**Background**

A rental firm hires out machines to fruit growers, who bury fertiliser beside their trees every autumn. It needs a tracked orchard trencher that digs, doses fertiliser into the trench and throws the soil back in one pass. The driver walks beside it and works it by hand levers or by radio. Hirers are often untrained: the machine will hit roots and stones, and come back dirty.

**Goals**

- Diesel power of 28 hp, with 12 V electrics.
- A trench at least 250 mm wide and 350 mm deep.
- 70 kg of granular fertiliser on board, with a dose adjustable from 0.3 to 0.9 kg per metre.
- Work at no more than 1.1 km/h and travel at 2.5 km/h or more, with a reverse.
- When the engine stops or the radio signal is lost, it stands still on a 15 degree slope with a full hopper.
- A worn digging blade can be changed in the field, singly, with hand tools.

**Constraints**

- At most 2.8 m long with the tool raised, to fit the firm's trailers, and 1.1 m wide, to pass orchard gates.
- At most 1.0 m tall with the tool at work depth, to pass under low branches.
- At most 680 kg without fertiliser.
- Soft, wet ground, fertiliser dust and washing down with a hose.
- 200 machines a year. It is a middle-priced product: purchase cost matters, but a day out of hire matters too.
- The maker is a farm machinery fabricator. It has no budget for press tools or plastic moulds, and one fitter must be able to reach the belts and filters without taking the machine apart.

**Design reasoning**

**What the soil and the slope ask for**

28 hp is 20.6 kW, or 89 N m at 2,200 rpm. A stump can stop the rotor, so everything between engine and blades must bear the engine's whole torque. For travel the limit is grip. I take 400 N m at each sprocket as the point where a track slips. One sprocket turn moves 8 x 72 = 576 mm of track, an effective radius of 92 mm, so each track pushes with up to 4.4 kN.

I estimate 762 kg empty, so 832 kg loaded. On 15 degrees that pulls downhill with 832 x 9.81 x sin 15 = 2.1 kN, or 194 N m at the sprockets.

**Engine between the tracks, tool behind**

The 180 mm rubber tracks stand on 882 mm between their end rollers. The loaded machine presses with 8,160 N / (2 x 0.882 x 0.18 m²), about 26 kPa. Wheels would stand on far smaller patches and sink in wet soil.

The engine lies low between the tracks, with all belts on the left, under the lever console and a guard behind it. Battery, fuel tank and air cleaner balance it on the right.

The tool swings about the axis of its own input pulley. A pivot 100 mm below that axis would move the pulley by 2 x 100 x sin 33.5 = 110 mm over the 67 degrees of lift, mostly along the belts, which is more than a jockey wheel takes up. On the axis, the belt centres never change.

**Getting 20 kW to the rotor**

The belts run from a 125 to a 250 pulley. A spur pair of 18/55 and a chain of 15/18 follow, which gives 300 rpm and 89 x 2 x 55/18 x 18/15 = 650 N m.

On a 125 pulley a B-section belt carries only about 3.5 kW. With a service factor of 1.4 that means nine belts, or 8 x 19 + 25 = 177 mm of rim. Two banded narrow belts with six 9J ribs fit in 66.5 mm. I estimate 31 kW for them, which the supplier must confirm.

A jockey wheel on the slack run is the clutch. Its actuator pushes through a 600 N gas spring, so the wheel follows the belts as they stretch. Slipping belts are the overload protection.

**A rotor with its drive in the middle**

A drive case beside the rotor would need its own slot in the soil. I put a narrow cast case in the middle, with a disc and eight bent blades on each side. The blades span 303 mm. The inward ones pass the case by 6 mm and leave a 97 mm strip uncut, which a hardened share in front of the case splits.

Blades are 6 mm 42CrMo4, each on two M10 bolts. The hubs have twin keys, because one side alone may meet the stump.

**Two gears, two steering clutches**

Hydrostatic drive is the alternative. At 160 bar, 400 N m needs a motor of about 160 ml a turn on each side. At travel speed the pair takes 27 l/min, with a large pump and a cooler. A gearbox costs less and a farm mechanic can mend it.

Two B belts drive it at 1,250 rpm. Gears of 15/47, 31/31 and 15/40 through an idler, then 13/59 and 17/55, give 0.94 km/h low, 2.9 high and 1.1 reverse. They are case-hardened 16MnCr5.

Each track has a jaw clutch. Slid 4 mm it runs free, and at 5.5 mm a bronze cone brakes that track. Sliding the jaws under full load takes about 1,700 N. A lever's actuator gives 42 N m, which at the cable's 18 mm radius is 2,330 N before cable friction.

A spring-applied brake of 16 N m sits on the countershaft, after the gear shift, so neutral cannot release it. At the tracks it holds 16 x 59/13 x 55/17 = 235 N m.

**Lifting the tool**

One cylinder of 50 mm bore gives 19.6 kN at the 100 bar relief. Its lever is shortest at the bottom of the lift, 87 mm, which leaves 1,700 N m. Tool and full hopper weigh about 200 kg. Even with all of that at the rotor's axis, 0.58 m out, they need only 1,140 N m. The pump gives 2.5 ml x 2,750 rpm = 6.9 l/min, so the full stroke takes about 2.4 s.

**Fertiliser that must not bridge or spill**

The hopper holds 73 l above its slopes and some 20 l within them, enough for 70 kg. Two opposed acetal screws on a stainless shaft feed from both sides to a central outlet, and a baffle keeps the load off it. They sweep about 1.5 l per metre in low gear, and a slide gate trims this. A roof over the front third holds the granules back when the raised tool tips forward; the rest stays open for filling.

**Hand and radio on the same controls**

Four linear actuators work the steering and the two clutches, and a servo shifts the gears. The actuators pull or push through slots, so the hand keeps each lever's full swing. A stop button, the key or a lost signal drops every relay: the engine stops and the brake falls in. The starter turns only with both clutches out.

On those relays alone the brake would stay lifted when the engine stalls by itself, and in neutral nothing else would hold the machine. Its current therefore also passes a relay that the generator's charge terminal holds in. A dead generator lets the brake in too, but the engine runs on, so that relay must also stop the engine while the travel clutch is in. The brake's release knob then frees the machine for towing.

**What 200 a year allows**

Frame and covers are sawn tube and laser-cut, folded S235, welded and powder coated. Lower rails and horns, which carry the tool, are S355. The gearbox and arm cases are sand cast in grey iron with 1.5 degrees of draft, since patterns pay at this volume and moulds don't. Most shafts are turned, with ground journals. Engine, tracks, bearings, chains, hydraulics, actuators and the radio receiver are bought.

**Hoses, wires and the order of work**

The cylinder swings as it lifts, so the hose to its rod end hangs in a loop. Most wires run under the hood's top rails or along the console, clear of the exhaust. The antenna hangs outside the steel hood, under its nose.

The frame is welded first. Then come gearbox, tracks, engine, the finished tool, the hood frame, belts and controls, and covers last. The belts go on from the left over free pulley ends. Two lids open without tools.

**Check against the brief**

- Power and voltage: met, 20.6 kW and 12 V.
- Trench width: 303 mm over the blades, but missed on the floor. The share ends about 70 mm above the blades' lowest point, which leaves a ridge up to 97 mm wide. It must reach as deep as they do.
- Trench depth: missed. The rotor reaches 290 mm with the skirts just clear, and 315 mm at the end of the lift with skirts and flap dragging. The arm must become about 65 mm longer to reach 350 mm, which adds as much to the length at most, and weight at the rear of a machine that is already too heavy.
- Payload: met, 93 l hold 70 kg from 0.76 kg/l up. Dose and throwing the soil back: to be tested.
- Speeds: met, 0.94 and 2.9 km/h, with reverse.
- Standing on 15 degrees: met after a stop button, the key, a lost signal or a stall, with 235 N m against 194 and both steering clutches in. With the engine running and the travel clutch in, the brake is lifted, and in neutral nothing else holds the machine: a shift-rail switch must cut the brake's current there. If the generator dies on the move, the engine drives on through the brake: the tracks slip only at 2 x 400 x 13/59 x 17/55 = 54 N m on the countershaft, against the brake's 16. That burns the lining which must hold the slope, so the generator's relay must also cut the stop solenoid's current while the travel clutch is in; with the clutch out the engine can still be started. Missed if the battery dies while a steering actuator is pulled: that track then stays uncoupled. The steering actuators must be of a kind that springs push back without current; that force has to be worked out. None of the changes asked for in this list or under it is drawn yet, and all of them hold up the release.
- Stopping on a lost signal: to be tested.
- Blade change: met, two bolts each, but only the cylinder holds the tool up meanwhile, so a prop must be added.
- Roots and stones: not shown. A single 16B chain on 15 teeth at 360 rpm is rated at about 11 kW, against 20.6. It must be made stronger or its life worked out, as must the torque at which the belts slip.
- Untrained hirers: missed in hand work. A pawl props the travel clutch in and the rotor's handle locks past centre, so both run on if the driver falls. A hold-to-run grip must release them, and a second switch on the shift rail must stop the rotor in reverse.
- Length and width: met, about 2,515 and 956 mm.
- Height at work depth: met, about 895 mm, or 980 mm with the rotor's handle standing up. The raised hopper reaches 1,150 mm.
- Mass: missed, 762 kg by estimate, 12% over. 82 kg must come off, plus what the longer arm, the steering rods and the other changes add. A lighter diesel than this 165 kg one has to be found and priced, but at 28 hp I expect none of 165 - 82 = 83 kg with its cooling, so the steelwork must get lighter too, or the firm be asked whether it can take the excess.
- Belts and filters within one fitter's reach: to be tested. The air cleaner stands in the open, and the belts lie behind screwed panels.
- Wet ground, dust and washing down: to be tested. The open hopper needs a cover against rain and the hose.
- No press tools or plastic moulds: met.
- Cost: not costed; parts and hours must be priced before release.

The right steering brake is the other weak spot. After its long cable I expect 83 to 97 N m, where a tight turn on soil needs about 78. That means only about 1,050 to 1,230 N at the cone, so under full load, which takes 1,700 N, the right jaws will stick. The left cable has about 240 degrees of bends against the right one's 400, which by the same friction leaves about 1,430 to 1,570 N, so the left jaws will stick too and the machine won't turn. Rods, with a cross shaft to the right side, must replace both cables. That leaves 2,330 - 1,700 = 630 N for their losses and for the return springs, which must grow to push the actuators back; whether it is enough has to be worked out. Brake and jaws must both be measured on the first machine.

design.py (build123d, millimetres) builds the pieces and their assembly, and ends with product, the parts list, where each made piece names the folder of its shop programs. Part 1 of 7:

FILE: design.py
"""Tracked orchard trencher and fertiliser applicator, 28 hp, worked by hand levers or by radio.

x points forward from the rear track roller, y to the left, z up. The tool is drawn raised.
"""
from functools import cache
from math import acos, asin, atan2, cos, degrees, dist, hypot, pi, radians, sin, sqrt, tan

from build123d import *


# ---- Fits
SLIP = 0.04  # a keyed hub's play, taken off the shaft
RUN = 0.06  # a running fit's play, taken off the shaft
PLAY = 0.2  # end play on a shoulder screw
TIGHT = 0.012  # bearing seats: k5 on shafts, M7 in bores
GLUED = 0.04  # play of a bearing ring that is set in retaining compound
DOWEL, LOOSE_DOWEL = 7.98, 8.02  # reamed for a pin of 8: tight, and sliding
DOWEL_SLOT = 10  # the gearbox's second dowel only clocks the left half, in a slot that points at the first
PITCH = {3: 0.5, 4: 0.7, 5: 0.8, 6: 1, 8: 1.25, 10: 1.5, 12: 1.75, 16: 2}
CLEAR = {3: 3.4, 4: 4.5, 5: 5.5, 6: 6.6, 8: 9, 10: 11, 12: 13.5, 16: 17.5}
HEXAGON = {5: (8, 3.5, 4.7), 6: (10, 4, 5.2), 8: (13, 5.3, 6.8), 10: (16, 6.4, 8.4), 12: (18, 7.5, 10.8), 16: (24, 10, 14.8)}  # flats, head, nut
NYLON_COLLAR = {5: 1.5, 6: 1.8, 8: 2.4, 10: 3, 12: 3.6}  # on a lock nut
# Shoulder screws to ISO 7379: thread, its length, neck, its length, head, its height
SHOULDERS = {8: (6, 11, 4.58, 2.6, 13, 5.5), 10: (8, 13, 6.25, 2.8, 16, 7), 16: (12, 18, 9.57, 4, 24, 10)}
RIVET_HOLE, RIVET_CHAMFER, RIVET_NUT_L, RIVET_NUT_THREAD = 9, 0.5, 14.5, 6.5  # blind rivet nuts M6
# Keys to DIN 6885: width, height, depth in the shaft
KEYS = {16: (5, 5, 3), 20: (6, 6, 3.5), 22: (6, 6, 3.5), 28: (8, 7, 4), 30: (8, 7, 4), 32: (10, 8, 5), 35: (10, 8, 5), 44: (12, 8, 5)}
BEARINGS = {6204: (20, 47, 14), 6205: (25, 52, 15), 6206: (30, 62, 16), 6207: (35, 72, 17)}
SEATS = {  # keys of each shaft: (diameter, middle, length)
         "track": [(35, 56, 56), (32, 326, 63)], "input": [(22, -2, 150), (32, 330, 63)],
         "counter": [(30, -29, 25), (30, -68, 25), (30, 50, 25), (16, -121.5, 16)],
         "tool": [(35, -3, 56), (28, 290, 50)], "lay": [(35, 0, 70), (16, -143, 16)],
         "rotor": [(44, 12, 40), (35, -96.5, 56), (35, 96.5, 56)], "feed": [(20, -139, 20), (20, -45, 40), (20, 45, 40)], "crank": [(44, 310, 100)],
         "pump": [(16, 238, 16)]}

# ---- Tracks
TRACK_Y, TRACK_W, TRACK_PITCH, TRACK_LINKS = 330, 180, 72, 37
BAND, LUG, CORD = 15, 20, 6.7  # belt, tread, and the steel cords' height over the inside
ROLLER_R, ROLLER_Z, ROLLER_XS = 55, 90, (0, 275, 578, 882)
TOP_ROLLER = (400, 238)
IDLER, IDLER_R = (-62, 199), 80
SPROCKET, SPROCKET_R, SPROCKET_TEETH, SPROCKET_T = (935, 218), 85, 8, 20
SPROCKET_PCD = 84
BEAM_IN, BEAM_T, BEAM_TOP, BEAM_LOW = 54, 6, 170, 56  # half the inside width
WHEEL_BEARING = 38  # from a wheel's middle to its bearings
WHEEL_SHIM = BEAM_IN - WHEEL_BEARING - BEARINGS[6205][2]  # backs each inner ring on the beam
GUIDE_XS, GUIDE_SPAN, GUIDE_T, GUIDE_Z = (140, 730), 86, 20, 82
FORK_BACK, STEM_L, SLEEVE_X, SLEEVE_L, SLEEVE_CAP = 92, 143, 95, 150, 20  # idler fork and its guide
TENSION_BOLT, IDLER_SLOT = 130, (75, 32)  # the idler slides back 55 to take the track off, and out 35 as it wears
BEAM_BEND = 8

# ---- Main frame
RAIL_Y, RAIL_Z, RAIL_X = 215, 330, (-110, 990)
RAIL_IN, RAIL_TOP = RAIL_Y - 20, RAIL_Z + 30
CROSS_Z, CROSS_TOP = BEAM_TOP + 30, BEAM_TOP + 60
REAR_CROSS_X, FRONT_CROSS_X, FRONT_CROSS_Y, REAR_CROSS_Y = 300, 740, 378, 298
HORN_Y, HORN_REACH = RAIL_IN - 30, 178  # the horns rise at 45 degrees toward the tool's pivot
BRACKET_BOLTS = [(a, y) for a in (-48, 48) for y in (-23, 23)]
BRACKET_Y, BRACKET_T, BRACKET_FOOT = 160, 20, (130, 78)
HANGER_T, HANGER_SHIM = 10, 1.5  # the shims are picked to suit the welded frame
BUSH_D, SLEEVE_D, BUSH_Y = 16, 14, RAIL_Y + 3  # tapped bushes in the rails and sleeves in the feet of the hood
WELD_CHAMFER = 2  # their welds are dressed flush
TRAY_BOLT_XS = (-110, 0, 110)
BEARER_YS, BEARER_T, ENGINE_BOLT_XS = (-120, 80), 20, (440, 785)

# ---- Engine and belts
CRANK = (650, 450)
PUMP = (330, 470)
GROOVE = 19
PUMP_BELT_Y, TRAVEL_BELT_YS = 246, (338, 357)
PULLEY_START = PUMP_BELT_Y - 12.5
ENGINE_PD, PUMP_PD, TOOL_PD, TRAVEL_PD = 125, 100, 250, 220  # pitch diameters
BELT_TOP, BELT_DEEP, BELT_BACK = 17, 11, 4  # the back lies 4 outside the pitch line
# The tool takes the engine's whole power through a matched pair of banded narrow V-belts, in 9J grooves to ISO 5290
TOOL_BELTS, RIBS, RIB_PITCH, FIRST_RIB_Y = 2, 3, 10.3, 269.5
RIB_TOP, RIB_DEEP, RIB_ANGLE, RIB_BACK, TIE_T = 8.9, 7, 40, 3, 2  # the pitch line lies at the rim, and the tie band's back 3 outside it
RIB_GROOVE, RIB_GROOVE_ANGLES, RIB_MARGIN = 9, {ENGINE_PD: 38, TOOL_PD: 40}, 9
RIB_YS = [FIRST_RIB_Y + k * RIB_PITCH for k in range(TOOL_BELTS * RIBS)]
TOOL_BELT_YS = RIB_YS[RIBS // 2::RIBS]
TOOL_PULLEY_END, ENGINE_WAIST = 331.5, (261, 327.5)  # the engine pulley is turned down between its B grooves
# Belt clutches. Each jockey is drawn into the slack run, to 350 N in the tool's belts and 105 N in the travel belts. Let go, the
# travel jockey falls and the tool's is lifted by its spring; the belts are then about 35 too long, and the keeper pins lift them out of the grooves.
JOCKEY_R, JOCKEY_ARM, JOCKEY_ENDS, JOCKEY_BOSS, JOCKEY_T, LUG_T = 50, 135, (23, 14), 60, 12, 20
JOCKEY_W, BELT_BACKS = 72, {"tool clutch": RIB_BACK, "travel clutch": BELT_BACK}
JOCKEY_TAIL, JOCKEY_PUSH, JOCKEY_SPACER = -57, 57, 20  # the tail's angle to the arm, and where on it the actuator pushes
JOCKEY_PULLS = {"tool clutch": (JOCKEY_TAIL, 36), "travel clutch": (0, 26)}  # angle and radius of the cable's pin
CLUTCH_SPRING_D, CLUTCH_SPRING_WIRE, CLUTCH_SPRING_FREE, SPRING_EYE, SPRING_PIN = 18, 1.8, 54, (100, 10), (150, 608)
TOOL_ACTUATOR_FOOT, JOCKEY_CAM, HOOK_REACH = (240, 517), 60, (8, 5)  # from the spring's ends to its eye and its pin
CLUTCHES = {"tool clutch": ((-35, 393, 572), -1, -48, 30), "travel clutch": ((780, 253, 423), 1, 7, -17)}  # pivot, side, angle, swing
# The tool's actuator pushes through a preloaded spring link. It is drawn where the belts have just come tight: the rest of its stroke goes
# into the link, which lets the jockey follow belts that stretch and wear, by up to TAKE_UP degrees
TOOL_ACTUATOR_CLOSED, TOOL_ACTUATOR_STROKE, TAKE_UP = 150, 50, 22
LINK_STUD, LINK_ROD, LINK_TUBE, LINK_L = (8, 10), 28, 67, 110  # LINK_L ends where its slot begins
MID_SWINGS = {"tool clutch": (CLUTCHES["tool clutch"][3] - TAKE_UP) / 2, "travel clutch": CLUTCHES["travel clutch"][3] / 2}
CABLE_RUN = 80  # from a jockey's pin to the stop of its cable
KEEPER_R, KEEPER_Y = ENGINE_PD / 2 + 14, (229, 372)
KEEPER_RISE = CRANK[1] - KEEPER_R - RAIL_TOP
BELT_REST = (176, 353)  # a third keeper pin holds the slack tool belts off the track
PULLEY_HUB, PULLEY_WEB = 60, 12
CAST_PULLEYS = {"tool": (TOOL_PD, 28, 250), "travel": (TRAVEL_PD, 32, 292)}  # pitch diameter, bore, end of the hub
PUMP_FACE = RAIL_Y - 2
PUMP_HUB_D, PUMP_SINK_D, PUMP_SINK = 36, 28, 6  # the pump pulley's end bolt is sunk, clear of the tool belts
PUMP_SHOULDER = PULLEY_START - PUMP_SINK
PUMP_SLOT_XS, PUMP_SLOT_Z, PUMP_TRAVEL = (-38, 38), 385, 20  # the pump slides either way to fit and tighten its belt
EXHAUST = (-70, 685)  # y, z
INTAKE, EXHAUST_PORT = (-530, -115, 50), (-530, EXHAUST[0], 95)
PIPE_D, PIPE_WALL, PIPE_R, PIPE_BEND, PIPE_LEGS = 38, 2, 76, 50, (105, 95)

# ---- Gearbox: X runs from the track shafts up to the input, Y toward the front, Z to the left
BOX_TILT, BOX_MODULE, SHIFT = 55, 3, 0.3
PINION_Z, LOW_Z, HIGH_Z, REVERSE_Z, REVERSE_IDLER_Z = 15, 47, 31, 40, 24
COUNTER_Z, CENTRE_Z, STEER_Z, BULL_Z = 13, 59, 17, 55
STEER_X = BOX_MODULE * (STEER_Z + BULL_Z) / 2
COUNTER_X = 2 * STEER_X
INPUT_X = COUNTER_X + BOX_MODULE * HIGH_Z
BOX_IN, BOX_OUT = 88, 110  # inside face and bosses, from the joint
CASE_WALL, CASE_FLANGE, CASE_LIP, DRAFT = 6, 22, 12, 1.5
BOX_ROOM = [(0, 0, 97), (STEER_X, -78, 54), (INPUT_X, 0, 102), (395, 35, 26), (INPUT_X, 0, 102)]
STEER_REACH, STEER_ANGLES = 102.4, {1: -61, -1: -86}  # of the left and right fork
SHIFT_RAIL, RAIL_D = (395, 35), 18
RAIL_SEAL_WALL, RAIL_SEAL_W = 3, 3  # a wiper seal in each wall, on each rail
RAIL_PIN_D, RAIL_PIN_L, RAIL_PIN_WALL = 4, 35, 0.8  # ISO 8752: a steering rail rests with it on the case, so that its fork stands free
GEAR_FACE, LOW_Y, REVERSE_Y, HIGH_Y, SHIFT_STEP = 16, -44, -80, 46, 36
# Steering: three jaws with radial flanks drive each pinion. Slid 4 it runs free; slid 5.5 its cone brakes that track.
# With a track slipping at 400 N m the jaws bear 82 MPa and slide with 1700 N.
JAWS, JAW_GAP, JAW_D, JAW_FACE, DOG_DEPTH, JAW_PLAY, STEER_THROW = 3, 70, 45, 24, 4.5, 0.5, 5.5
STEERING_BORE, STEERING_NECK, FORK_T = 30, 38, 12
CONE_SEAT = STEERING_NECK + 0.06  # the brake cone is pressed on
CONE_D, CONE_ANGLE, CONE_START, STEERING_END = 76, 7, 65, 79
CUP_D, CUP_FLANGE, CUP_T, CUP_START, CUP_FLOOR, CUP_BOLTS = 86, 120, 6, 70, BOX_IN + 1.5, [(0, -52), (0, 52)]
# Travel brake on the countershaft: its springs put 235 N m on the tracks, which holds 750 kg on 20 degrees
BRAKE_D, BRAKE_L, BRAKE_LEVER, BRAKE_PCD, BRAKE_HUB, COUNTER_SEAL = 130, 55, 110, 112, (112, 132), (25, 42, 6)
HOUSING_END, HOUSING_PCD, HOUSING_FLANGE_T = 290, 130, 12
SLIDING_BORE, CASE_THREAD, TOOTH_CHAMFER = 22, 15.5, 2
NOSE_WALL, NOSE_L = 2.5, 1.5  # a hub that ends at a bearing meets only its inner ring
SEAL_SLEEVE, SLEEVE_START, HUB_START, SPROCKET_HUB_END = 45, 282, 292, 360  # the end bolts clamp hub, sleeve and inner ring to the shaft's shoulder
SPRING_WIRE, SPRING_D, SPRING_FREE, SPRING_FITTED = 2.5, 30, 80, 50
FILLER, BREATHER = (COUNTER_X + 5, -68), (358, -34)  # both cases are filled with fluid grease, NLGI 00; their joints are made with liquid gasket
SHIFT_BOLT_YS, SHIFT_FLAT, SHIFT_FLAT_START = (162, 188), 5, 149
CLUSTER_TEETH = [(BOX_MODULE, PINION_Z, SHIFT, LOW_Y, LOW_Y + GEAR_FACE), (BOX_MODULE, HIGH_Z, 0, HIGH_Y - SHIFT_STEP, HIGH_Y - SHIFT_STEP + GEAR_FACE)]
COUNTER_TEETH, STEERING_TEETH = (BOX_MODULE, COUNTER_Z, SHIFT, -13, 13), (BOX_MODULE, STEER_Z, SHIFT, 25, 49)

# ---- Tool: u forward and w up when the hopper is level, from the pivot
PIVOT, TOOL_TILT = (-298, 475), 36
LIFT_RANGE = (-10, 57)  # from 105 over the ground to 315 under the tread
LIFT_WORK = 46  # 290 deep, with the skirts just over level ground; lower, they drag in it
ARM_DROP = 61.7  # of the arm below u
ARM_MODULE, ARM_PINION_Z, ARM_WHEEL_Z = 5, 18, 55
LAY_X = ARM_MODULE * (ARM_PINION_Z + ARM_WHEEL_Z) / 2
ROTOR_X = LAY_X + 399  # 48 links of 16B chain, with slack to join them
ARM_IN, ARM_BOSS, ROTOR_BOSS, ARM_PAD = 36, 58, 64, 46  # from the joint
ARM_ROOM = [(0, 0, 70), (LAY_X, 0, 149), (ROTOR_X, 0, 92), (LAY_X, 0, 149)]
ARM_CHAIN_Y, ARM_CHAIN_TEETH = 16, (15, 18)
TRUNNION_PCD, TRUNNION_D, TRUNNION_FLANGE_T = 122, 76, 12
STAY_BOLTS = [(335, -60), (335, 60)]
ARM_TENSIONER, ARM_SHOE = (346, 0), (286, -43, 30)  # its foot, between the wheel and the blades' path, and its shoe in the slack run
SHARE_T, SHARE_BEVEL, SHARE_EDGE, SHARE_HEEL = 8, 40, [(ROTOR_X - 125, -152), (ROTOR_X + 80, -148)], (ROTOR_X + 138, -40)
STAY_Y, ARM_FILLER = ARM_PAD + 6, (106, 0)
ARM_BOSSES = [(0, 0, 146, ARM_BOSS), (LAY_X, 0, 86, ARM_BOSS + 2), (ROTOR_X, 0, 106, ROTOR_BOSS), *[(x, y, 34, STAY_Y) for x, y in (*STAY_BOLTS, ARM_FILLER)],
              (*ARM_TENSIONER, 28, STAY_Y)]
ARM_SEATS = [(0, 0, 62 + GLUED, ARM_IN + 16), (0, 0, 50, ARM_BOSS), (LAY_X, 0, 62 + GLUED, ARM_IN + 16), (LAY_X, 0, 47, ARM_BOSS + 2),
             (ROTOR_X, 0, 80 + GLUED, ARM_IN + 20.75), (ROTOR_X, 0, 62, ROTOR_BOSS)]
GEARS = {  # module, teeth, shift, face from and to, hub diameter, hub from and to, bore
    "bull": (BOX_MODULE, BULL_Z, -SHIFT, 25, 48, 54, 25, 87.7, 35),
    "centre": (BOX_MODULE, CENTRE_Z, -SHIFT, -11, 11, JAW_D, -JAW_FACE, JAW_FACE, 32),
    "low": (BOX_MODULE, LOW_Z, -SHIFT, LOW_Y, LOW_Y + GEAR_FACE, 46, LOW_Y, -13, 30),
    "reverse": (BOX_MODULE, REVERSE_Z, SHIFT, REVERSE_Y, REVERSE_Y + GEAR_FACE, 46, -87.7, LOW_Y, 30),
    "high": (BOX_MODULE, HIGH_Z, 0, HIGH_Y, HIGH_Y + GEAR_FACE, 46, 13, 87.7, 30),
    "idler": (BOX_MODULE, REVERSE_IDLER_Z, -SHIFT, REVERSE_Y, REVERSE_Y + GEAR_FACE, 36, -87.5, REVERSE_Y + GEAR_FACE, 20),
    "arm pinion": (ARM_MODULE, ARM_PINION_Z, 0, -33, -4, 52, -35.7, 30, 35),
    "arm wheel": (ARM_MODULE, ARM_WHEEL_Z, 0, -32, -6, 60, -35.7, 0, 35)}
SHAFTS = {
      # steps (diameter, from, to); journals that go into a blind seat slide into their bearings
    "wheel": [(25 + TIGHT, -BEAM_IN, -WHEEL_BEARING), (32, -WHEEL_BEARING, WHEEL_BEARING), (25 + TIGHT, WHEEL_BEARING, BEAM_IN)],
    "track": [(35 - SLIP, 20, 23.15), (33, 23.15, 25), (35 - SLIP, 25, BOX_IN), (35 + TIGHT, BOX_IN, 105), (42, 105, 265),
              (35 + TIGHT, 265, HUB_START - 1), (32 - SLIP, HUB_START - 1, SPROCKET_HUB_END - 1)],
    "input": [(20 - GLUED, -102, -BOX_IN), (SLIDING_BORE - RUN, -BOX_IN, 80), (42, 80, 265), (35 + TIGHT, 265, HUB_START - 1),
              (32 - SLIP, HUB_START - 1, 368)],
    "counter": [(16 - SLIP, 1 - BRAKE_HUB[1], -BRAKE_HUB[0]), (25 - GLUED, -BRAKE_HUB[0], -BOX_IN), (30 - SLIP, -BOX_IN, BOX_IN),
                (25 - GLUED, BOX_IN, 103)],
    "steering": [(25 - GLUED, -103, -BOX_IN), (STEERING_BORE - RUN, -BOX_IN, -19), (32.05, -19, 19), (STEERING_BORE - RUN, 19, BOX_IN),
                 (25 - GLUED, BOX_IN, 103)],
    "tool": [(30 + TIGHT, -51, -ARM_IN), (35 - SLIP, -ARM_IN, 30), (40, 30, 228), (30 + TIGHT, 228, 249), (28 - SLIP, 249, 330.5)],
    "lay": [(16 - SLIP, -158, -130), (30 - SLIP, -130, -62), (30 + TIGHT, -62, -ARM_IN), (35 - SLIP, -ARM_IN, ARM_IN), (30 + TIGHT, ARM_IN, 51)],
    "rotor": [(35 - SLIP, -127, -66), (40 + TIGHT, -66, -ARM_IN), (50, -ARM_IN, -10), (44 - SLIP, -10, ARM_IN - 0.5), (40 + TIGHT, ARM_IN - 0.5, 66),
              (35 - SLIP, 66, 127)]}
JOURNAL = BRACKET_Y - BRACKET_T / 2 - 0.5
BUSH_SEAT, BUSH_PLAY = 86, 0.3  # pressed in, the bush closes by 0.07 and leaves 0.35 on its trunnion
LIFT_PIN, CYLINDER_PIN, CYLINDER_Y = (-350, 358), (88, 288), -91.5
LEVER_T, LIFT_GROOVE, BASE_GROOVE = 20, 46.6, 50.4  # the lift lever, and the circlips on the two pins of the cylinder
CYLINDER_CLOSED, CYLINDER_STROKE, CYLINDER_PORTS, EYE_W = 325, 140, (58, 235), 25
DISC_Y, DISC_T, DISC_D, HUB_END = 96, 8, 236, 142
HUB_NECK, HUB_FOOT, SHROUD_D, SHROUD_WALL, SHROUD_LAP = 70, 66, 118, 4, 16
BLADE_T, BLADE_BEND, BLADE_KNEE, BLADE_TIP, BLADE_BOLT_R, BLADES = 6, 42, 144, 57, 102, 8
ROTOR_TURN = -9
BLADE_R = 14  # inside the bend
BLADE_EDGE, BLADE_BEVEL = [(0, -26), (BLADE_TIP, 8)], 25  # the leading edge on the bent tip
BLADE_LAND = 1  # left unground at the edge
HUB_PCD, CAP_PCD = 142, 84
SHIELD_Y, SHIELD_T = 220, 2
SHIELD = [(-38, -277), (-510, -128, 235), (-634, -217)]  # top of the soil hood
WINDOW_END = 122  # degrees round its bend
SKIRT_BOLT_US, SKIRT_BOLT_W = (-544, -337, -130), -288
FEED_CHAIN_Y, FEED_TEETH, FEED_SCREW = -146, (10, 30), (-317.8, -108)
FEED_TENSIONER, FEED_SHOE = (-253, -92), (-205, -169.1, 14)
TROUGH_Y, TROUGH_T, TROUGH_SIDE_T = 82, 3, 12
TROUGH = [(-396, -10), (-356, -150), (-292, -150), (-240, -13)]
FEED_R, FEED_LEAD, FEED_L = 37, 35, 81.3  # the pair has end play in the trough, since acetal grows in the sun
FLIGHT, FLIGHT_START, FEED_CORE = 5, 9, 36
FLIGHT_FLAT, FLIGHT_TRIM = 17, 7  # a flat cuts each end of a flight back to a blunt edge: from the axis, and its depth
SET_SCREW_Z, GRUB_Z = 10, 29.3  # in the feed sprockets and the bearing inserts
GATE_SEAT, GATE_TRAVEL, GATE_OPEN = 92, 34, 22
FEED_BOLT_W = 45  # UCFL204: bolts 90 apart
CHUTE_Y, FOOT_U, FOOT_YS = 42, -430, (58, 83)
CHUTE_BACK, CHUTE_TOE = [(-461, -49), (-539, -415, 4), (-585, -490)], (-508, -520)
OVAL_Y = (-96, -170.5)
OVAL = [(*FEED_SCREW, 74), (-79, -184, 62), (-203, -62, 25)]
HOPPER_U, HOPPER_Y, HOPPER_TOP, HOPPER_KNEE = (-629, -155), 408, 322, 132
MOUTH_U, MOUTH_W, RING_T = (-399, -237), -4, 8
FRONT_TOE = 0.7  # the steep front wall runs on past the others' feet, down to the ring
RING_BOLTS = [(-418, -70), (-418, 70), (-218, -64), (-218, 64)]
COWL_RIDGE, COWL_SCREW_US = (-312, 480), (-432, -310)
COWL_FOOT = (HOPPER_U[1] - 4, HOPPER_TOP - 2)

# ---- Hood and console
SHEET = 1.5
EDGE_BREAK = 0.3  # the free edges of covers are ground off with a flap wheel before they are coated
HOOD_X, HOOD_Y, HOOD_TOP, HOOD_R = (-78.5, 1438.5), 233, 750, 40  # inside the sheets, but HOOD_TOP is the outside of the top one
BAR, BAR_WALL = 30, 2  # square tube of the hood's frame
SIDE_Z, TOP_Z, TOP_Y = 612, HOOD_TOP - SHEET - BAR / 2, 175
POST_XS, POST_Y = (HOOD_X[0] + 20, 770), HOOD_Y - 20
FOOT_RAILS = {"rear": (-110, 200, (-97, 170)), "front": (735, 860, (810, 845))}  # from, to, bolts
FOOT_BOLT_XS = [x for *_, xs in FOOT_RAILS.values() for x in xs]
TOP_BAR_XS, LOW_BAR_XS = (300, 702), (245, 1233)
LID_Y, LID_SPLIT = 172, 702
HINGE_XS, LATCH_XS = (0, 620, 945, 1330), (66, 542, 866, 1232)
END_SCREWS = [(-175, TOP_Z), (0, TOP_Z), (175, TOP_Z), (-212, SIDE_Z), (-100, SIDE_Z), (60, SIDE_Z), (212, SIDE_Z)]
OIL_FILLER = (55, 30)
INNER_X = (HOOD_X[0] + BAR, HOOD_X[1] - BAR)
TANK_FOOT_Y = 90
VISOR_Y = (-HOOD_Y - SHEET, 57)
BAIL_PIN, BAIL_END = (-7, -3), 38.5
CONSOLE_X, CONSOLE_Y, CONSOLE_LOW, CONSOLE_R, CONSOLE_SEAM = (-150, 1248), 500, 395, 90, 470
CONSOLE_TOP = SIDE_Z + BAR / 2
CONSOLE_RAIL_Y, OUTRIGGER_XS = CONSOLE_Y - BAR / 2, (-35, CONSOLE_SEAM, LOW_BAR_XS[1])
CONSOLE_SCREW_XS = ((0, 220, 440), (505, 740, 930, 1200))
STRUT_XS, STRUT_SCREW_ZS = (225, 400), (441, 537)
EDGE_SCREW_XS, EDGE_SCREW_Y = ((0, 220, 430), (505, 740, 920)), 252
CORNER_LUG_ANGLE, END_LUG_Y = 100, 385  # two more screws hold the top round its rear corner
APRON_LOW, APRON_IN, APRON_FLOOR, APRON_SCREW_XS = 340, 426, (1085, 250), (18, 458, 758, 1218)  # closes the belts in down to the track
GUARD_BACK_T, GUARD_STUD_ZS, GUARD_CABLE = 3, (420, 495, 570), (-119, 438)
HEAT_SHIELD_Y, HEAT_SHIELD_TOP, HEAT_SCREW_Y = -10, 738, 6
GUARD_Y, GUARD_BOLT_ZS = 372, (420, 505, 590)
GUARD = [(CONSOLE_X[0] - SHEET - 4, 618), (-468, 618, 135), (-468, 335, 135), (-245, 335, 40), (CONSOLE_X[0] - SHEET - 4, CONSOLE_LOW)]
LEVER_XS = {"left": 1065, "right": 990, "clutch": 390}
# A lever leans in by its swing and stands upright when pulled. Its actuator pulls it through a slot in the rod, and rests at the other end of
# its stroke, so the hand always has the whole swing.
LEVER_PIVOT, LEVER_SWING, LEVER_ARM, LEVER_ARM_ANGLE, ACTUATOR_FOOT = (370, 600), 30, 57, -20, (440, 415)
LEVER_NECK, NECK_W, LEVER_PULL, LEVER_RUN, CRANK_T, STALK_D, SHOULDER_L = 43, 18, 18, 62, 12, 14, 16
LEVER_SPACER_T = 3.5  # leaves a crank free on its shoulder with the thickest washer and plate
LEVER_BORE, LEVER_PIN_PLAY, LEVER_COLLAR, LEVER_PIN_ENDS = 16, 0.1, 24, (-16, 19)  # a lever's pin; its ends from the face of its bar
LEVER_GROOVE_D, LEVER_GROOVE_W = 15.2, 1.1  # for a circlip to DIN 471
PAWL, PAWL_SWING, PAWL_W, PAWL_HUB, PAWL_TAB = (-45, 17), 100, 12, 9, (45, 34, 5)  # props the clutch lever in hand work
STOP_REACH, STOP_T = {"short": 11, "lever": 19, "plain": 26, "long": 38.5}, 8  # from the foot of a cable stop to its hole
LEVER_STOP_T, LONG_STOP_T = 12, 20  # these take a steering cable's pull far from their feet
RAIL_STOP_YS = {"left": RAIL_Y, "right": -RAIL_IN - 9}
ACTUATOR_CLOSED, ACTUATOR_STROKE = 166, 30
SWITCH_L, SWITCH_NOSE, SWITCH_OUT, SWITCH_TRAVEL, LEVER_CAM = 36, 12, 8, 6, (40, 12)  # interlock switches, and the place on the lever's arm that presses one
CRANK_PLATE_X = -10 - CRANK_T / 2  # from an actuator's axis to the middle of its lever
STUD = (10, 18)  # on the shift stalk and the keeper pins
DETENT, DETENT_HOLE, PLUNGER_L = (264, 572), 4, 23
SHIFT_KNOB_Y, SHIFT_PIN, SHIFT_ACTUATOR_L = 300, (152, 665), 255
HANDLE_PIVOT, HANDLE_SWING, HANDLE_NECK, HANDLE_L, HANDLE_LEAN = (TOP_Y, 675), 95, 45, 240, 8
HANDLE_PIN, HANDLE_STOP, HANDLE_CABLE = (82, 46), 32, 88  # the cable's pin lies 8 degrees past centre when the rotor runs
HANDLE_PIN_D = 10  # the same shoulder screw as its pivot: the cable hangs far out on it, to pass the pivot's head
LID_SWING, CLIP_XS, CLIP_REACH, CLIP_R = 120, (1200, 1000), 16.5, 10.3
THROTTLE, KEY_SWITCH = (510, 685), (930, 672)
STOP_BUTTON, REAR_STOP_BUTTON = (420, 520), (100, 440)  # one for each place where the driver stands
KEY_SCREWS, KEY_PLATE_T = [(x, z) for x in (-45, 45) for z in (-22, 22)], 5
RELEASE, RELEASE_STEM, RELEASE_TRAVEL = (450, 425), 125, 20  # the knob that lifts the brake for towing
VALVE, VALVE_BOLTS = (-66, 520), [(-35, -16), (35, -16)]
VALVE_KNOB = (-10, 135, 70)  # from the root of its lever
RADIO, RECEIVER = (1330, 0), (36, 48)
ANTENNA, ANTENNA_L, ANTENNA_STUD = (50, 160), 110, (10, 16)  # hangs in the open under the hood's nose, clear of branches
BOARD_SIZE, BOARD_HOLES = (110, 180), [(x, y) for x in (-50, 50) for y in (-85, 0, 85)]
BOX_H, BOARD_Z = 52, 10
RELAY_PITCH, FIRST_RELAY, TERMINAL_X, INLET_Y, BATTERY_PIN_X, LOOP_PIN_X, SIGNAL_X = 17, -58, 47.5, -81, -35, 6, 24  # on the board
LID_SCREWS = [(x, y) for x in (-61, 61) for y in (-96, 96)]
GLANDS = [(x, y) for y in (-100, 100) for x in (-18, 18)]
RADIO_EARS = [(x, y) for x in (-45, 45) for y in (-116, 116)]

# ---- Fittings on the right side
BATTERY_X, BATTERY_Y, BATTERY = 362, -328, (315, 175, 190)  # case L4 to EN 50342
TRAY_T, TRAY_LIP, STRAP_DRAW = 3, 34, 3  # the strap's outer foot stands off the lip, so that its bolt clamps the battery
ROOF_X, ROOF_Y, ROOF_Z = (172, 577), -442, 657
TANK_X, TANK_Y, TANK_Z, TANK_STRAP_XS = (800, 1275), (-368, -238.5), (390, 668), (915, 1140)
TANK_TAB_Z = 694
TANK_TAB_Y = TANK_Y[1] - STRAP_DRAW  # a strap's tab stands off its cradle: the bolt draws it home, and so clamps the tank
CLEANER, SNORKEL = (92, -350), (622, -285)
START_HANDLE = (715, 462)
TANK_FILLER = (868, -312)
ROOF_SCREW_XS = (ROOF_X[0] + 22, ROOF_X[0] + 46, ROOF_X[1] - 22, ROOF_X[1] - 46)
RIGHT_SCREW_XS = (*ROOF_SCREW_XS, SNORKEL[0], *TANK_STRAP_XS, 1385)
ROOF_SCREW_Y, SKIRT_FACE = ROOF_Y + 30, -HOOD_Y - SHEET
TRAY_EDGE = BATTERY_Y - BATTERY[1] / 2 - 1
STRAP_BOLT_Y = TRAY_EDGE - 20
STRAP_W, STRAP_T, STRAP_HOLE_YS = 24, 2, (-BUSH_Y, STRAP_BOLT_Y - 2)
BATTERY_BACK, BATTERY_TOP = BATTERY_Y + BATTERY[1] / 2, TRAY_T + BATTERY[2]
BATTERY_STRAP = [(-RAIL_Y + 11, TRAY_T), (BATTERY_BACK, TRAY_T), (BATTERY_BACK, BATTERY_TOP), (TRAY_EDGE + 1, BATTERY_TOP),
                 (TRAY_EDGE + 1, TRAY_LIP + STRAP_DRAW), (STRAP_BOLT_Y - 14, TRAY_LIP + STRAP_DRAW)]
STRAP_FOOT_Z = TANK_Z[0] - 20


# ======== Drawing aids
def along(point, angle, length):
    return point[0] + length * cos(radians(angle)), point[1] + length * sin(radians(angle))


def heading(a, b):
    return degrees(atan2(b[1] - a[1], b[0] - a[0]))


def ring_of(pcd, count, first=0):
    return [along((0, 0), first + 360 * k / count, pcd / 2) for k in range(count)]


def across(x, y, z, side=1, turn=0):
    """A place whose Z points to the left (side 1) or right (-1), turned about y."""
    return Pos(x, y, z) * Rot(0, turn, 0) * Rot(-90 * side, 0, 0)


def outward(x, y, z):
    return [across(x, y, z), across(x, -y, z, -1)]


def facing(point, way):
    return Plane(point, z_dir=way).location


def outline(points, plane=Plane.XY):
    """A face through the points; a third number rounds that corner."""
    edges, corners = [], []
    for a, b, c in zip(points[-1:] + points[:-1], points, points[1:] + points[:1]):
        r = b[2] if len(b) > 2 else 0
        back, on = heading(b, a), heading(b, c)
        half = ((on - back + 180) % 360 - 180) / 2
        leg = r / tan(radians(abs(half)))
        corners.append((along(b, back, leg), along(b, on, leg)))
        if r:
            edges.append(Edge.make_three_point_arc(corners[-1][0], along(b, back + half, r / sin(radians(abs(half))) - r), corners[-1][1]))
    edges += [Edge.make_line(a[1], b[0]) for a, b in zip(corners, corners[1:] + corners[:1]) if dist(a[1], b[0]) > 1e-6]
    return plane * Face(Wire(edges))


def bent(points, t, r, plane=Plane.XY):
    """The section of a bent sheet. The points lie on one face, the metal to their left (t > 0) or right; r is the inside radius, or a point's third number."""
    near, far = [], []
    for k, p in enumerate(points):
        before = heading(points[k - 1], p) if k else heading(p, points[1])
        after = heading(p, points[k + 1]) if k + 1 < len(points) else before
        turn = (after - before + 180) % 360 - 180
        inner = (p[2] if len(p) > 2 else r) if turn else 0
        outer = inner + abs(t) if turn else 0
        near.append((p[0], p[1], outer if turn * t > 0 else inner))
        far.append((*along(p, before + turn / 2 + 90, t / cos(radians(turn / 2))), inner if turn * t > 0 else outer))
    return outline(near + far[::-1], plane)


def wraps(wheels):
    """For a band round wheels (x, y, r), anticlockwise: its heading onto and off each. r < 0 presses from outside."""
    ways = [heading(a, b) + degrees(asin((a[2] - b[2]) / dist(a[:2], b[:2]))) for a, b in zip(wheels, wheels[1:] + wheels[:1])]
    return [(on, on + (off - on) % (360 if w[2] > 0 else -360)) for w, on, off in zip(wheels, ways[-1:] + ways[:-1], ways)]


def loop(wheels, grow=0):
    wheels = [(x, y, r + grow) for x, y, r in wheels]
    arcs = [[along(w, a - 90, w[2]) for a in (on, (on + off) / 2, off)] for w, (on, off) in zip(wheels, wraps(wheels))]
    return Wire([edge for a, b in zip(arcs, arcs[1:] + arcs[:1]) for edge in (Edge.make_three_point_arc(*a), Edge.make_line(a[2], b[0]))])


def stations(wheels, count, first=0):
    """(x, y, heading) at even steps round a band."""
    runs, turns = [], wraps(wheels)
    for w, nxt, (on, off) in zip(wheels, wheels[1:] + wheels[:1], turns):
        runs += [(radians(off - on) * w[2], w, on, off - on), (dist(along(w, off - 90, w[2]), along(nxt, off - 90, nxt[2])), w, off, 0)]
    total, out = sum(run[0] for run in runs), []
    for k in range(count):
        s = (k + first) * total / count % total
        for length, w, way, turn in runs:
            if s <= length:
                way += turn * s / length
                out.append((*along(along(w, way - 90, w[2]), way, 0 if turn else s), way))
                break
            s -= length
    return out


def section(outside, inside=(), edge=0.5):
    """The half section of a turned piece about Z, from steps (diameter, from, to), with its corners chamfered."""
    out = [(d / 2, z) for d, *ends in outside for z in ends]
    points = out + ([(d / 2, z) for d, *ends in inside for z in ends][::-1] or [(0, out[-1][1]), (0, out[0][1])])
    points = [p for p, before in zip(points, points[-1:] + points[:-1]) if p != before]
    cut = []
    for a, b, c in zip(points[-1:] + points[:-1], points, points[1:] + points[:1]):
        convex = (b[0] - a[0]) * (c[1] - b[1]) - (b[1] - a[1]) * (c[0] - b[0]) > 0
        size = min(edge, 0.4 * dist(a, b), 0.4 * dist(b, c))
        cut += [along(b, heading(b, a), size), along(b, heading(b, c), size)] if convex and b[0] and size > 0.25 else [b]
    return outline(cut, Plane.XZ)


def teeth(module, count, shift=0, z=0):
    """An involute wheel of 20 degrees with a tooth on X."""
    pitch = module * count / 2
    base, tip, root = pitch * cos(radians(20)), pitch + module * (1 + shift), pitch - module * (1.25 - shift)
    thick = module * (pi / 2 + 2 * shift * tan(radians(20))) - backlash(module)
    involute = lambda r: tan(acos(base / r)) - acos(base / r)
    start = max(base, root)
    steps = (0, 0.42, 1) if count > 20 else (0, 0.1, 0.3, 0.62, 1)
    flank = [(r, degrees(thick / 2 / pitch + involute(pitch) - involute(r))) for r in (start + (tip - start) * f for f in steps)]
    side, rho = flank[0][1], 0.6 * module * (start - root > 0.65 * module)  # a deep root keeps the fillet that the hob leaves
    fillet_at = [(root + rho * up, side + degrees(rho * out / root)) for up, out in ((0, 0.7), (0.31, 0.195), (1, 0))]
    foot, edges = fillet_at[0][1], []
    for k in range(count):
        at = lambda r, a: Vector(*along((0, 0), 360 * k / count + a, r), z)
        edges += [Edge.make_three_point_arc(*[at(r, way * a) for r, a in flank[i:i + 3]]) for way in (-1, 1) for i in range(0, len(flank) - 1, 2)]
        edges.append(Edge.make_three_point_arc(at(tip, -flank[-1][1]), at(tip, 0), at(tip, flank[-1][1])))
        edges.append(Edge.make_three_point_arc(at(root, foot), at(root, 180 / count), at(root, 360 / count - foot)))
        if root < start:
            edges += [Edge.make_line(at(root + rho, way * side), at(start, way * side)) for way in (-1, 1)]
        if rho:
            edges += [Edge.make_three_point_arc(*[at(r, way * a) for r, a in fillet_at]) for way in (-1, 1)]
    return Face(Wire(edges))


def backlash(module):
    return module / 15


def tip_d(module, count, shift=0):
    return module * (count + 2 + 2 * shift)


def grooved(pd, ys, margin=12.5):
    """The rim of a B section pulley, as (r, z) from one face to the other."""
    r, half = pd / 2 + BELT_BACK, BELT_TOP / 2
    floor = half - 15 * tan(radians(19))
    return [(r, ys[0] - margin), *[p for y in ys for p in ((r, y - half), (r - 15, y - floor), (r - 15, y + floor), (r, y + half))], (r, ys[-1] + margin)]


def ribbed(pd, start, end):
    """The rim under the tool belts, as (r, z) from start to end."""
    r, half = pd / 2, RIB_TOP / 2
    low, floor = r - RIB_GROOVE, half - RIB_GROOVE * tan(radians(RIB_GROOVE_ANGLES[pd] / 2))
    return [(r, start), *[p for y in RIB_YS for p in ((r, y - half), (low, y - floor), (low, y + floor), (r, y + half))], (r, end)]


# ======== Features, for use inside BuildPart
LOW = (Align.CENTER, Align.CENTER, Align.MIN)
X, Y, Z = Vector(1, 0, 0), Vector(0, 1, 0), Vector(0, 0, 1)


def rod(d, start, way, length, mode=Mode.ADD):
    with Locations(facing(start, way)):
        Cylinder(d / 2, length, align=LOW, mode=mode)


def holes(d, points, way, depth):
    with Locations(*[facing(p, way) for p in points]):
        Cylinder(d / 2, depth, align=LOW, mode=Mode.SUBTRACT)


def sunk(d, chamfer, places):
    """Countersunk holes through a tube's wall; places: (point, way in)."""
    r, depth = d / 2, 5
    with BuildPart(mode=Mode.PRIVATE) as tool:
        revolve(outline([(0, 0), (r + chamfer, 0), (r, chamfer), (r, depth), (0, depth)], Plane.XZ), Axis.Z)
    add([facing(point, way) * tool.part.solid() for point, way in places], mode=Mode.SUBTRACT)


def tapped(m, points, way, depth):
    """Blind threads, with the tap drill's hole and point beyond them."""
    core, beyond = m - PITCH[m], depth + 2 * PITCH[m]
    with BuildPart(mode=Mode.PRIVATE) as tool:
        revolve(outline([(0, 0), (m / 2, 0), (m / 2, depth), (core / 2, depth), (core / 2, beyond), (0, beyond + 0.3 * core)], Plane.XZ), Axis.Z)
    add([facing(p, way) * tool.part.solid() for p in points], mode=Mode.SUBTRACT)


def block(xs, ys, zs, mode=Mode.ADD, r=0, about=Axis.Z):
    solid = Solid.make_box(*(max(v) - min(v) for v in (xs, ys, zs)), Plane((min(xs), min(ys), min(zs))))
    add(solid.fillet(r, solid.edges().filter_by(about)) if r else solid, mode=mode)


def keyway(bore, twin=False):
    """Through a hub, on X; a twin lies opposite."""
    w, h, deep = KEYS[bore]
    block((-keyway_top(bore) if twin else 0, keyway_top(bore)), (-w / 2, w / 2), (-400, 400), Mode.SUBTRACT)


def keyway_top(bore):
    return bore / 2 + KEYS[bore][1] - KEYS[bore][2] + 0.3


def key_seat(d, middle, length, side=1):
    """In a shaft, on X or opposite."""
    w, h, deep = KEYS[d]
    floor = Plane.YZ.offset(side * (d / 2 - deep))
    with BuildSketch(floor, mode=Mode.PRIVATE) as seat:
        with Locations((0, middle)):
            SlotOverall(length, w, rotation=90)
    extrude(floor * seat.sketch_local, deep + 1, dir=side * X, mode=Mode.SUBTRACT)


def toothed(module, count, shift, start, end):
    extrude(teeth(module, count, shift, start), end - start, dir=Z)


def tube(w, h, wall, start, end, way=X):
    """Rectangular hollow section along X, Y or Z; w lies on the next axis."""
    plane = {X: Plane.YZ, Y: Plane.ZX, Z: Plane.XY}[way].offset(start)
    for shrink, mode in ((0, Mode.ADD), (wall, Mode.SUBTRACT)):
        extrude(oblong(w - 2 * shrink, h - 2 * shrink, 1.5 * wall - shrink, plane), end - start, dir=way, mode=mode)


def oblong(w, h, r, plane=Plane.XY, at=(0, 0)):
    return outline([(at[0] + a * w / 2, at[1] + b * h / 2, r) for a, b in ((-1, -1), (1, -1), (1, 1), (-1, 1))], plane)


def side_plate(points, t):
    """A flat piece that stands in the xz plane, centred on y = 0."""
    extrude(outline(points, Plane.XZ), t / 2, both=True)


def side_holes(d, points):
    holes(d, [(x, -500, z) for x, z in points], Y, 1000)


def end_holes(d, points):
    holes(d, [(-300, y, z) for y, z in points], X, 600)


def flat_holes(d, points):
    holes(d, [(x, y, -300) for x, y in points], Z, 600)


def break_edges(sheet, size, t=SHEET, free=lambda middle: True):
    """Both corners of a sheet's free cut edges; holes that a screw or switch covers stay as cut. Size 0 leaves the sheet as it comes off the laser."""
    through = lambda edge: abs(edge.length - t) < 0.001
    rims = [edge for face in sheet.faces() if any(map(through, face.edges())) for edge in face.edges()]
    if size:
        chamfer([e for e in rims if not through(e) and not (e.is_closed and e.length < 25 * pi) and free(e @ 0.5)], size)


# ======== Places that follow from the sizes
GEARBOX = across(SPROCKET[0], 0, SPROCKET[1], 1, -BOX_TILT)
TOOL = Pos(PIVOT[0], 0, PIVOT[1]) * Rot(0, TOOL_TILT, 0)
ARM = TOOL * across(0, 0, 0, 1, 180 - ARM_DROP)
FLIP = Rot(180, 0, 0)


def spot(place, *point):
    return (place * Pos(*point)).position


def side_view(place, *point):
    p = spot(place, *point)
    return p.X, p.Z


def in_tool(x, y):
    """u and w of a point on the arm."""
    return side_view(TOOL.inverse() * ARM, x, y, 0)


def flange_line(room):
    return [(x, y, r + CASE_WALL + CASE_FLANGE / 2) for x, y, r in room]


def case_bolts(room, count, first):
    return [(x, y) for x, y, _ in stations(flange_line(room), count, first)]


STEER_RAILS = {s: along((STEER_X, 0), angle, STEER_REACH) for s, angle in STEER_ANGLES.items()}
INPUT, LAY = side_view(GEARBOX, INPUT_X, 0, 0), in_tool(LAY_X, 0)
_to_input, _to_counter = (BOX_MODULE * (z + REVERSE_IDLER_Z) / 2 for z in (PINION_Z, REVERSE_Z))
REVERSE_IDLER = along((COUNTER_X, 0),
                      degrees(acos(((INPUT_X - COUNTER_X) ** 2 + _to_counter ** 2 - _to_input ** 2) / (2 * (INPUT_X - COUNTER_X) * _to_counter))),
                      _to_counter)
BOX_BOLTS, BOX_DOWELS = case_bolts(BOX_ROOM, 12, 0.3), case_bolts(BOX_ROOM, 2, 0.8 / 6)
BOX_JACKS = case_bolts(BOX_ROOM, 2, 3.8 / 6)  # two flange bolts screwed in here push the halves apart
BRAKE_BOLTS = ring_of(BRAKE_PCD, 3, 60)
RAIL_BORES = [*STEER_RAILS.values(), SHIFT_RAIL]
HOUSING_BOLTS = [along((0, 0), a, HOUSING_PCD / 2) for a in (60, 120, 240, 300)]

_rim = flange_line(ARM_ROOM[:3])
ARM_UPPER, ARM_LOWER = (90 - degrees(asin((a[2] - b[2]) / (b[0] - a[0]))) for a, b in zip(_rim, _rim[1:]))
_half = [along(_rim[0], 150, _rim[0][2]), along(along(_rim[0], ARM_UPPER, _rim[0][2]), ARM_UPPER - 90, 45),
         along(along(_rim[0], ARM_UPPER, _rim[0][2]), ARM_UPPER - 90, 160),
         *[along(along(_rim[1], ARM_LOWER, _rim[1][2]), ARM_LOWER - 90, s) for s in (30, 150, 270, 390)], along(_rim[2], 28, _rim[2][2])]
EAR_BOLTS = _half[2:4]
SHARE_BOLTS = [(x, -y) for x, y in _half[-3:]]
ARM_BOLTS = [(x, s * y) for x, y in _half for s in (1, -1) if (x, s * y) not in EAR_BOLTS + SHARE_BOLTS]
ARM_DOWELS = [(-_rim[0][2], 0), (ROTOR_X + _rim[2][2], 0)]
ARM_JACKS = [along(along((0, 0), -ARM_UPPER, _rim[0][2]), 90 - ARM_UPPER, 100), along(along(_rim[1], ARM_LOWER, _rim[1][2]), ARM_LOWER - 90, 330)]
HORN_END = along(PIVOT, -45, HORN_REACH)
HORN_KNEE = HORN_END[0] + HORN_END[1] - CROSS_Z
HORN = Pos(HORN_END[0], 0, HORN_END[1]) * Rot(0, -45, 0)  # Z points at the pivot
TRACK_WHEELS = [(ROLLER_XS[0], ROLLER_Z, ROLLER_R), (ROLLER_XS[-1], ROLLER_Z, ROLLER_R), (*SPROCKET, SPROCKET_R), (*TOP_ROLLER, ROLLER_R), (*IDLER, IDLER_R)]
TRACK_CORDS = [(x, z, r + CORD) for x, z, r in TRACK_WHEELS]
# A pocket of the track meets the tooth over the key
TRACK_PHASE = min((k / 400 for k in range(400)), key=lambda f: min(abs(way % 360 - 90 - BOX_TILT) for *_, way in stations(TRACK_CORDS, TRACK_LINKS, f + 0.5)))
SHIELD_FRONT, SHIELD_REAR = heading(SHIELD[0], SHIELD[1]), heading(SHIELD[1], SHIELD[2])
SHIELD_R = SHIELD[1][2] + SHIELD_T
SHIELD_CENTRE = along(SHIELD[1], (SHIELD_FRONT + SHIELD_REAR % 360) / 2 + 90, SHIELD_R / cos(radians(SHIELD_REAR % 360 - SHIELD_FRONT) / 2))
FOOT_ANGLE = degrees(acos((FOOT_U - SHIELD_CENTRE[0]) / SHIELD_R))
FOOT = along(SHIELD_CENTRE, FOOT_ANGLE, SHIELD_R)
FLAP_BOLT, FLAP_BOLT_YS = along(SHIELD[2], SHIELD_REAR, -17), (-185, -70, 70, 185)
OVAL_FOOT, OVAL_TAB = along(SHIELD[0], SHIELD_FRONT, 62), (-370, -29)
GATE_WAY = heading(TROUGH[1], TROUGH[0])
GATE_STUD = along(along(TROUGH[1], GATE_WAY, GATE_SEAT), GATE_WAY + 90, TROUGH_T)
SHIFT_X, SHIFT_Z = side_view(GEARBOX, *SHIFT_RAIL, 0)
LIFT_CRANK = tuple(spot(ARM.inverse(), LIFT_PIN[0], 0, LIFT_PIN[1]))[:2]
TRUNNION_BOLTS = ring_of(TRUNNION_PCD, 6, 30)
BLADE_BOLTS = [along((0, 0), s * 90 / BLADES, BLADE_BOLT_R) for s in (-1, 1)]
BLADE_ROOT = Pos(0, 0, -BLADE_R) * Rot(0, -BLADE_BEND, 0) * Pos(0, 0, BLADE_R + BLADE_T) * Rot(180, 0, 0) * Pos(-BLADE_KNEE, 0, 0)
BLADE_GRIND, SHARE_GRIND = ([along(end, heading(*edge), run) for end, run in zip(edge, (-30, 30))]
                            for edge in (BLADE_EDGE, SHARE_EDGE))  # the wheel runs on past both ends
PULLER_HOLES = ring_of(110, 4, 45)  # in the centre gear
CHUTE_FRONT = [along(along(TROUGH[1], GATE_WAY, 6), GATE_WAY + 90, TROUGH_T), CHUTE_TOE]
LEVER_STOP = along(along((0, 0), 90 + LEVER_SWING / 2, LEVER_PULL), 180 + LEVER_SWING / 2, LEVER_RUN)  # of its cable, from the pivot
SWITCH_SEAT = SWITCH_OUT - SWITCH_TRAVEL + STOP_T  # from the middle of a switch's lug to what presses it
LEVER_SWITCH = along(along((0, 0), LEVER_ARM_ANGLE, LEVER_CAM[0]), LEVER_ARM_ANGLE - 90, LEVER_CAM[1] + SWITCH_SEAT)
ENGINE_PORTS = [*[(INTAKE[0] + dx, *INTAKE[1:], Y) for dx in (-38, 38)], *[(EXHAUST_PORT[0] + dx, *EXHAUST_PORT[1:], -Z) for dx in (-38, 38)]]
HOSE_START, HOSE_END = Vector(*CLEANER, CRANK[1] + INTAKE[2] + 100), Vector(SNORKEL[0] - 66, SNORKEL[1], 708)


def jockey_wheel(name):
    """Where it bears on the back of the belts."""
    (x, _, z), _, angle, _ = CLUTCHES[name]
    return *along((x, z), angle, JOCKEY_ARM), -JOCKEY_R - BELT_BACKS[name]


def cable_stop_at(name):
    """From a jockey's pivot: square to the radius of the cable's pin at half swing."""
    (_, side, angle, _), (offset, r) = CLUTCHES[name], JOCKEY_PULLS[name]
    middle = angle - side * offset + MID_SWINGS[name]
    return along(along((0, 0), middle, r), middle + 90 * side, CABLE_RUN)


def chain_wheels(pitch, counts, centres):
    return [(*c, pitch / 2 / sin(pi / n)) for n, c in zip(counts, centres)]


_pivot, _, _angle, _ = CLUTCHES["tool clutch"]
SPRING_HOOK = along(along(_pivot[::2], _angle, SPRING_EYE[0]), _angle + 90, SPRING_EYE[1])
CLUTCH_SPRING_FITTED = round(dist(SPRING_HOOK, SPRING_PIN)) - sum(HOOK_REACH)
ARM_CHAIN = chain_wheels(25.4, ARM_CHAIN_TEETH, [(LAY_X, 0), (ROTOR_X, 0)])
FEED_CHAIN = chain_wheels(12.7, FEED_TEETH, [LAY, FEED_SCREW])
ARM_ROLLER, FEED_ROLLER = 15.88, 8.51  # 16B and 08B to ISO 606


def phase(wheel, points):
    """The direction of a roller or pocket that lies on this wheel."""
    return heading(wheel, min(points, key=lambda p: dist(p[:2], wheel[:2])))


def chain_pins(wheels, pitch, links):
    """Pins one pitch apart, anticlockwise round the sprockets and the tensioner's shoe."""
    step, parts, out = lambda w: 2 * degrees(asin(pitch / 2 / w[2])), [], []
    for a, b, (on, off) in zip(wheels, wheels[1:] + wheels[:1], wraps(wheels)):
        parts += [(a, on, (off - on) / step(a), True), (a, off, dist(along(a, off - 90, a[2]), along(b, off - 90, b[2])) / pitch, False)]
    for k in range(links):
        s = (k + 0.5) * sum(p[2] for p in parts) / links
        for w, way, length, round_it in parts:
            if s <= length:
                out.append(along(w, way - 90 + s * step(w), w[2]) if round_it else along(along(w, way - 90, w[2]), way, s * pitch))
                break
            s -= length
    return out


ARM_PINS = chain_pins([ARM_CHAIN[0], (*ARM_SHOE[:2], ARM_SHOE[2] + ARM_ROLLER / 2), ARM_CHAIN[1]], 25.4, 48)
FEED_PINS = chain_pins([*FEED_CHAIN, (*FEED_SHOE[:2], FEED_SHOE[2] + FEED_ROLLER / 2)], 12.7, 58)


# ======== Main frame
def make_left_main_rail():
    with BuildPart() as rail:
        tube(40, 60, 4, *RAIL_X)
        sunk(BUSH_D + 0.2, WELD_CHAMFER, [((x, BUSH_Y - RAIL_Y, 30), -Z) for x in FOOT_BOLT_XS])
    return rail.part


def make_right_main_rail():
    with BuildPart() as rail:
        tube(40, 60, 4, *RAIL_X)
        sunk(BUSH_D + 0.2, WELD_CHAMFER, [((x, RAIL_Y - BUSH_Y, 30), -Z) for x in FOOT_BOLT_XS + [BATTERY_X + dx for dx in TRAY_BOLT_XS]])
    return rail.part


def make_rail_bush():
    with BuildPart() as bush:
        rod(BUSH_D, (0, 0, 0), Z, 14)
        flat_holes(8, [(0, 0)])
    return bush.part


def make_front_cross_tube():
    with BuildPart() as cross:
        tube(60, 80, 4, -FRONT_CROSS_Y, FRONT_CROSS_Y, Y)
    return cross.part


def make_rear_cross_tube():
    with BuildPart() as cross:
        tube(60, 80, 4, -REAR_CROSS_Y, REAR_CROSS_Y, Y)
    return cross.part


def make_tube_cap():
    with BuildPart() as cap:
        extrude(oblong(76, 56, 5, Plane.XZ), 1.5, both=True)
    return cap.part


def make_frame_post():
    with BuildPart() as post:
        tube(60, 40, 4, 0, RAIL_Z - 30 - CROSS_TOP, Z)
    return post.part


def mitre(x, angle):
    """Cuts a tube off toward -x, on a plane through (x, 0, 0) that leans by the angle."""
    with Locations(Pos(x, 0, 0) * Rot(0, angle, 0)):
        Box(200, 200, 200, align=(Align.MAX, Align.CENTER, Align.CENTER), mode=Mode.SUBTRACT)


def make_lower_rail():
    with BuildPart() as rail:
        tube(60, 60, 4, -20, REAR_CROSS_X - 40 - HORN_KNEE)
        mitre(0, 22.5)
    return rail.part


def make_horn():
    with BuildPart() as horn:
        tube(60, 60, 4, -20, dist(HORN_END, (HORN_KNEE, CROSS_Z)) - 12)
        mitre(0, -22.5)
    return horn.part


def make_horn_flange():
    with BuildPart() as flange:
        extrude(oblong(*BRACKET_FOOT, 8, at=(0, 2)), 12, dir=Z)
        flat_holes(12, BRACKET_BOLTS)
    return flange.part


def make_horn_gusset():
    with BuildPart() as gusset:
        side_plate([(-105, 300), (-105, 275), (-15, 185), (90, 185), (90, 300)], 6)
    return gusset.part


def make_cylinder_guard(edge=EDGE_BREAK):
    with BuildPart() as guard:
        side_plate([(-345, 362, 8), (-290, 300, 120), (-150, 232, 40), (-100, 212, 6), (-45, 232), (-98, 282), (-112, 290), (-150, 312, 10),
                    (-215, 290, 20), (-290, 345, 20)],
                   3)
        break_edges(guard, edge, 3)
    return guard.part


def make_cylinder_beam():
    with BuildPart() as beam:
        tube(60, 80, 4, 30 - HORN_Y, HORN_Y - 30, Y)
    return beam.part


def make_cylinder_lug():
    rise = CYLINDER_PIN[1] - CROSS_TOP
    with BuildPart() as lug:
        side_plate([(-34, -rise), (34, -rise), (30, 30, 28), (-30, 30, 28)], 12)
        side_holes(25.3, [(0, 0)])
    return lug.part
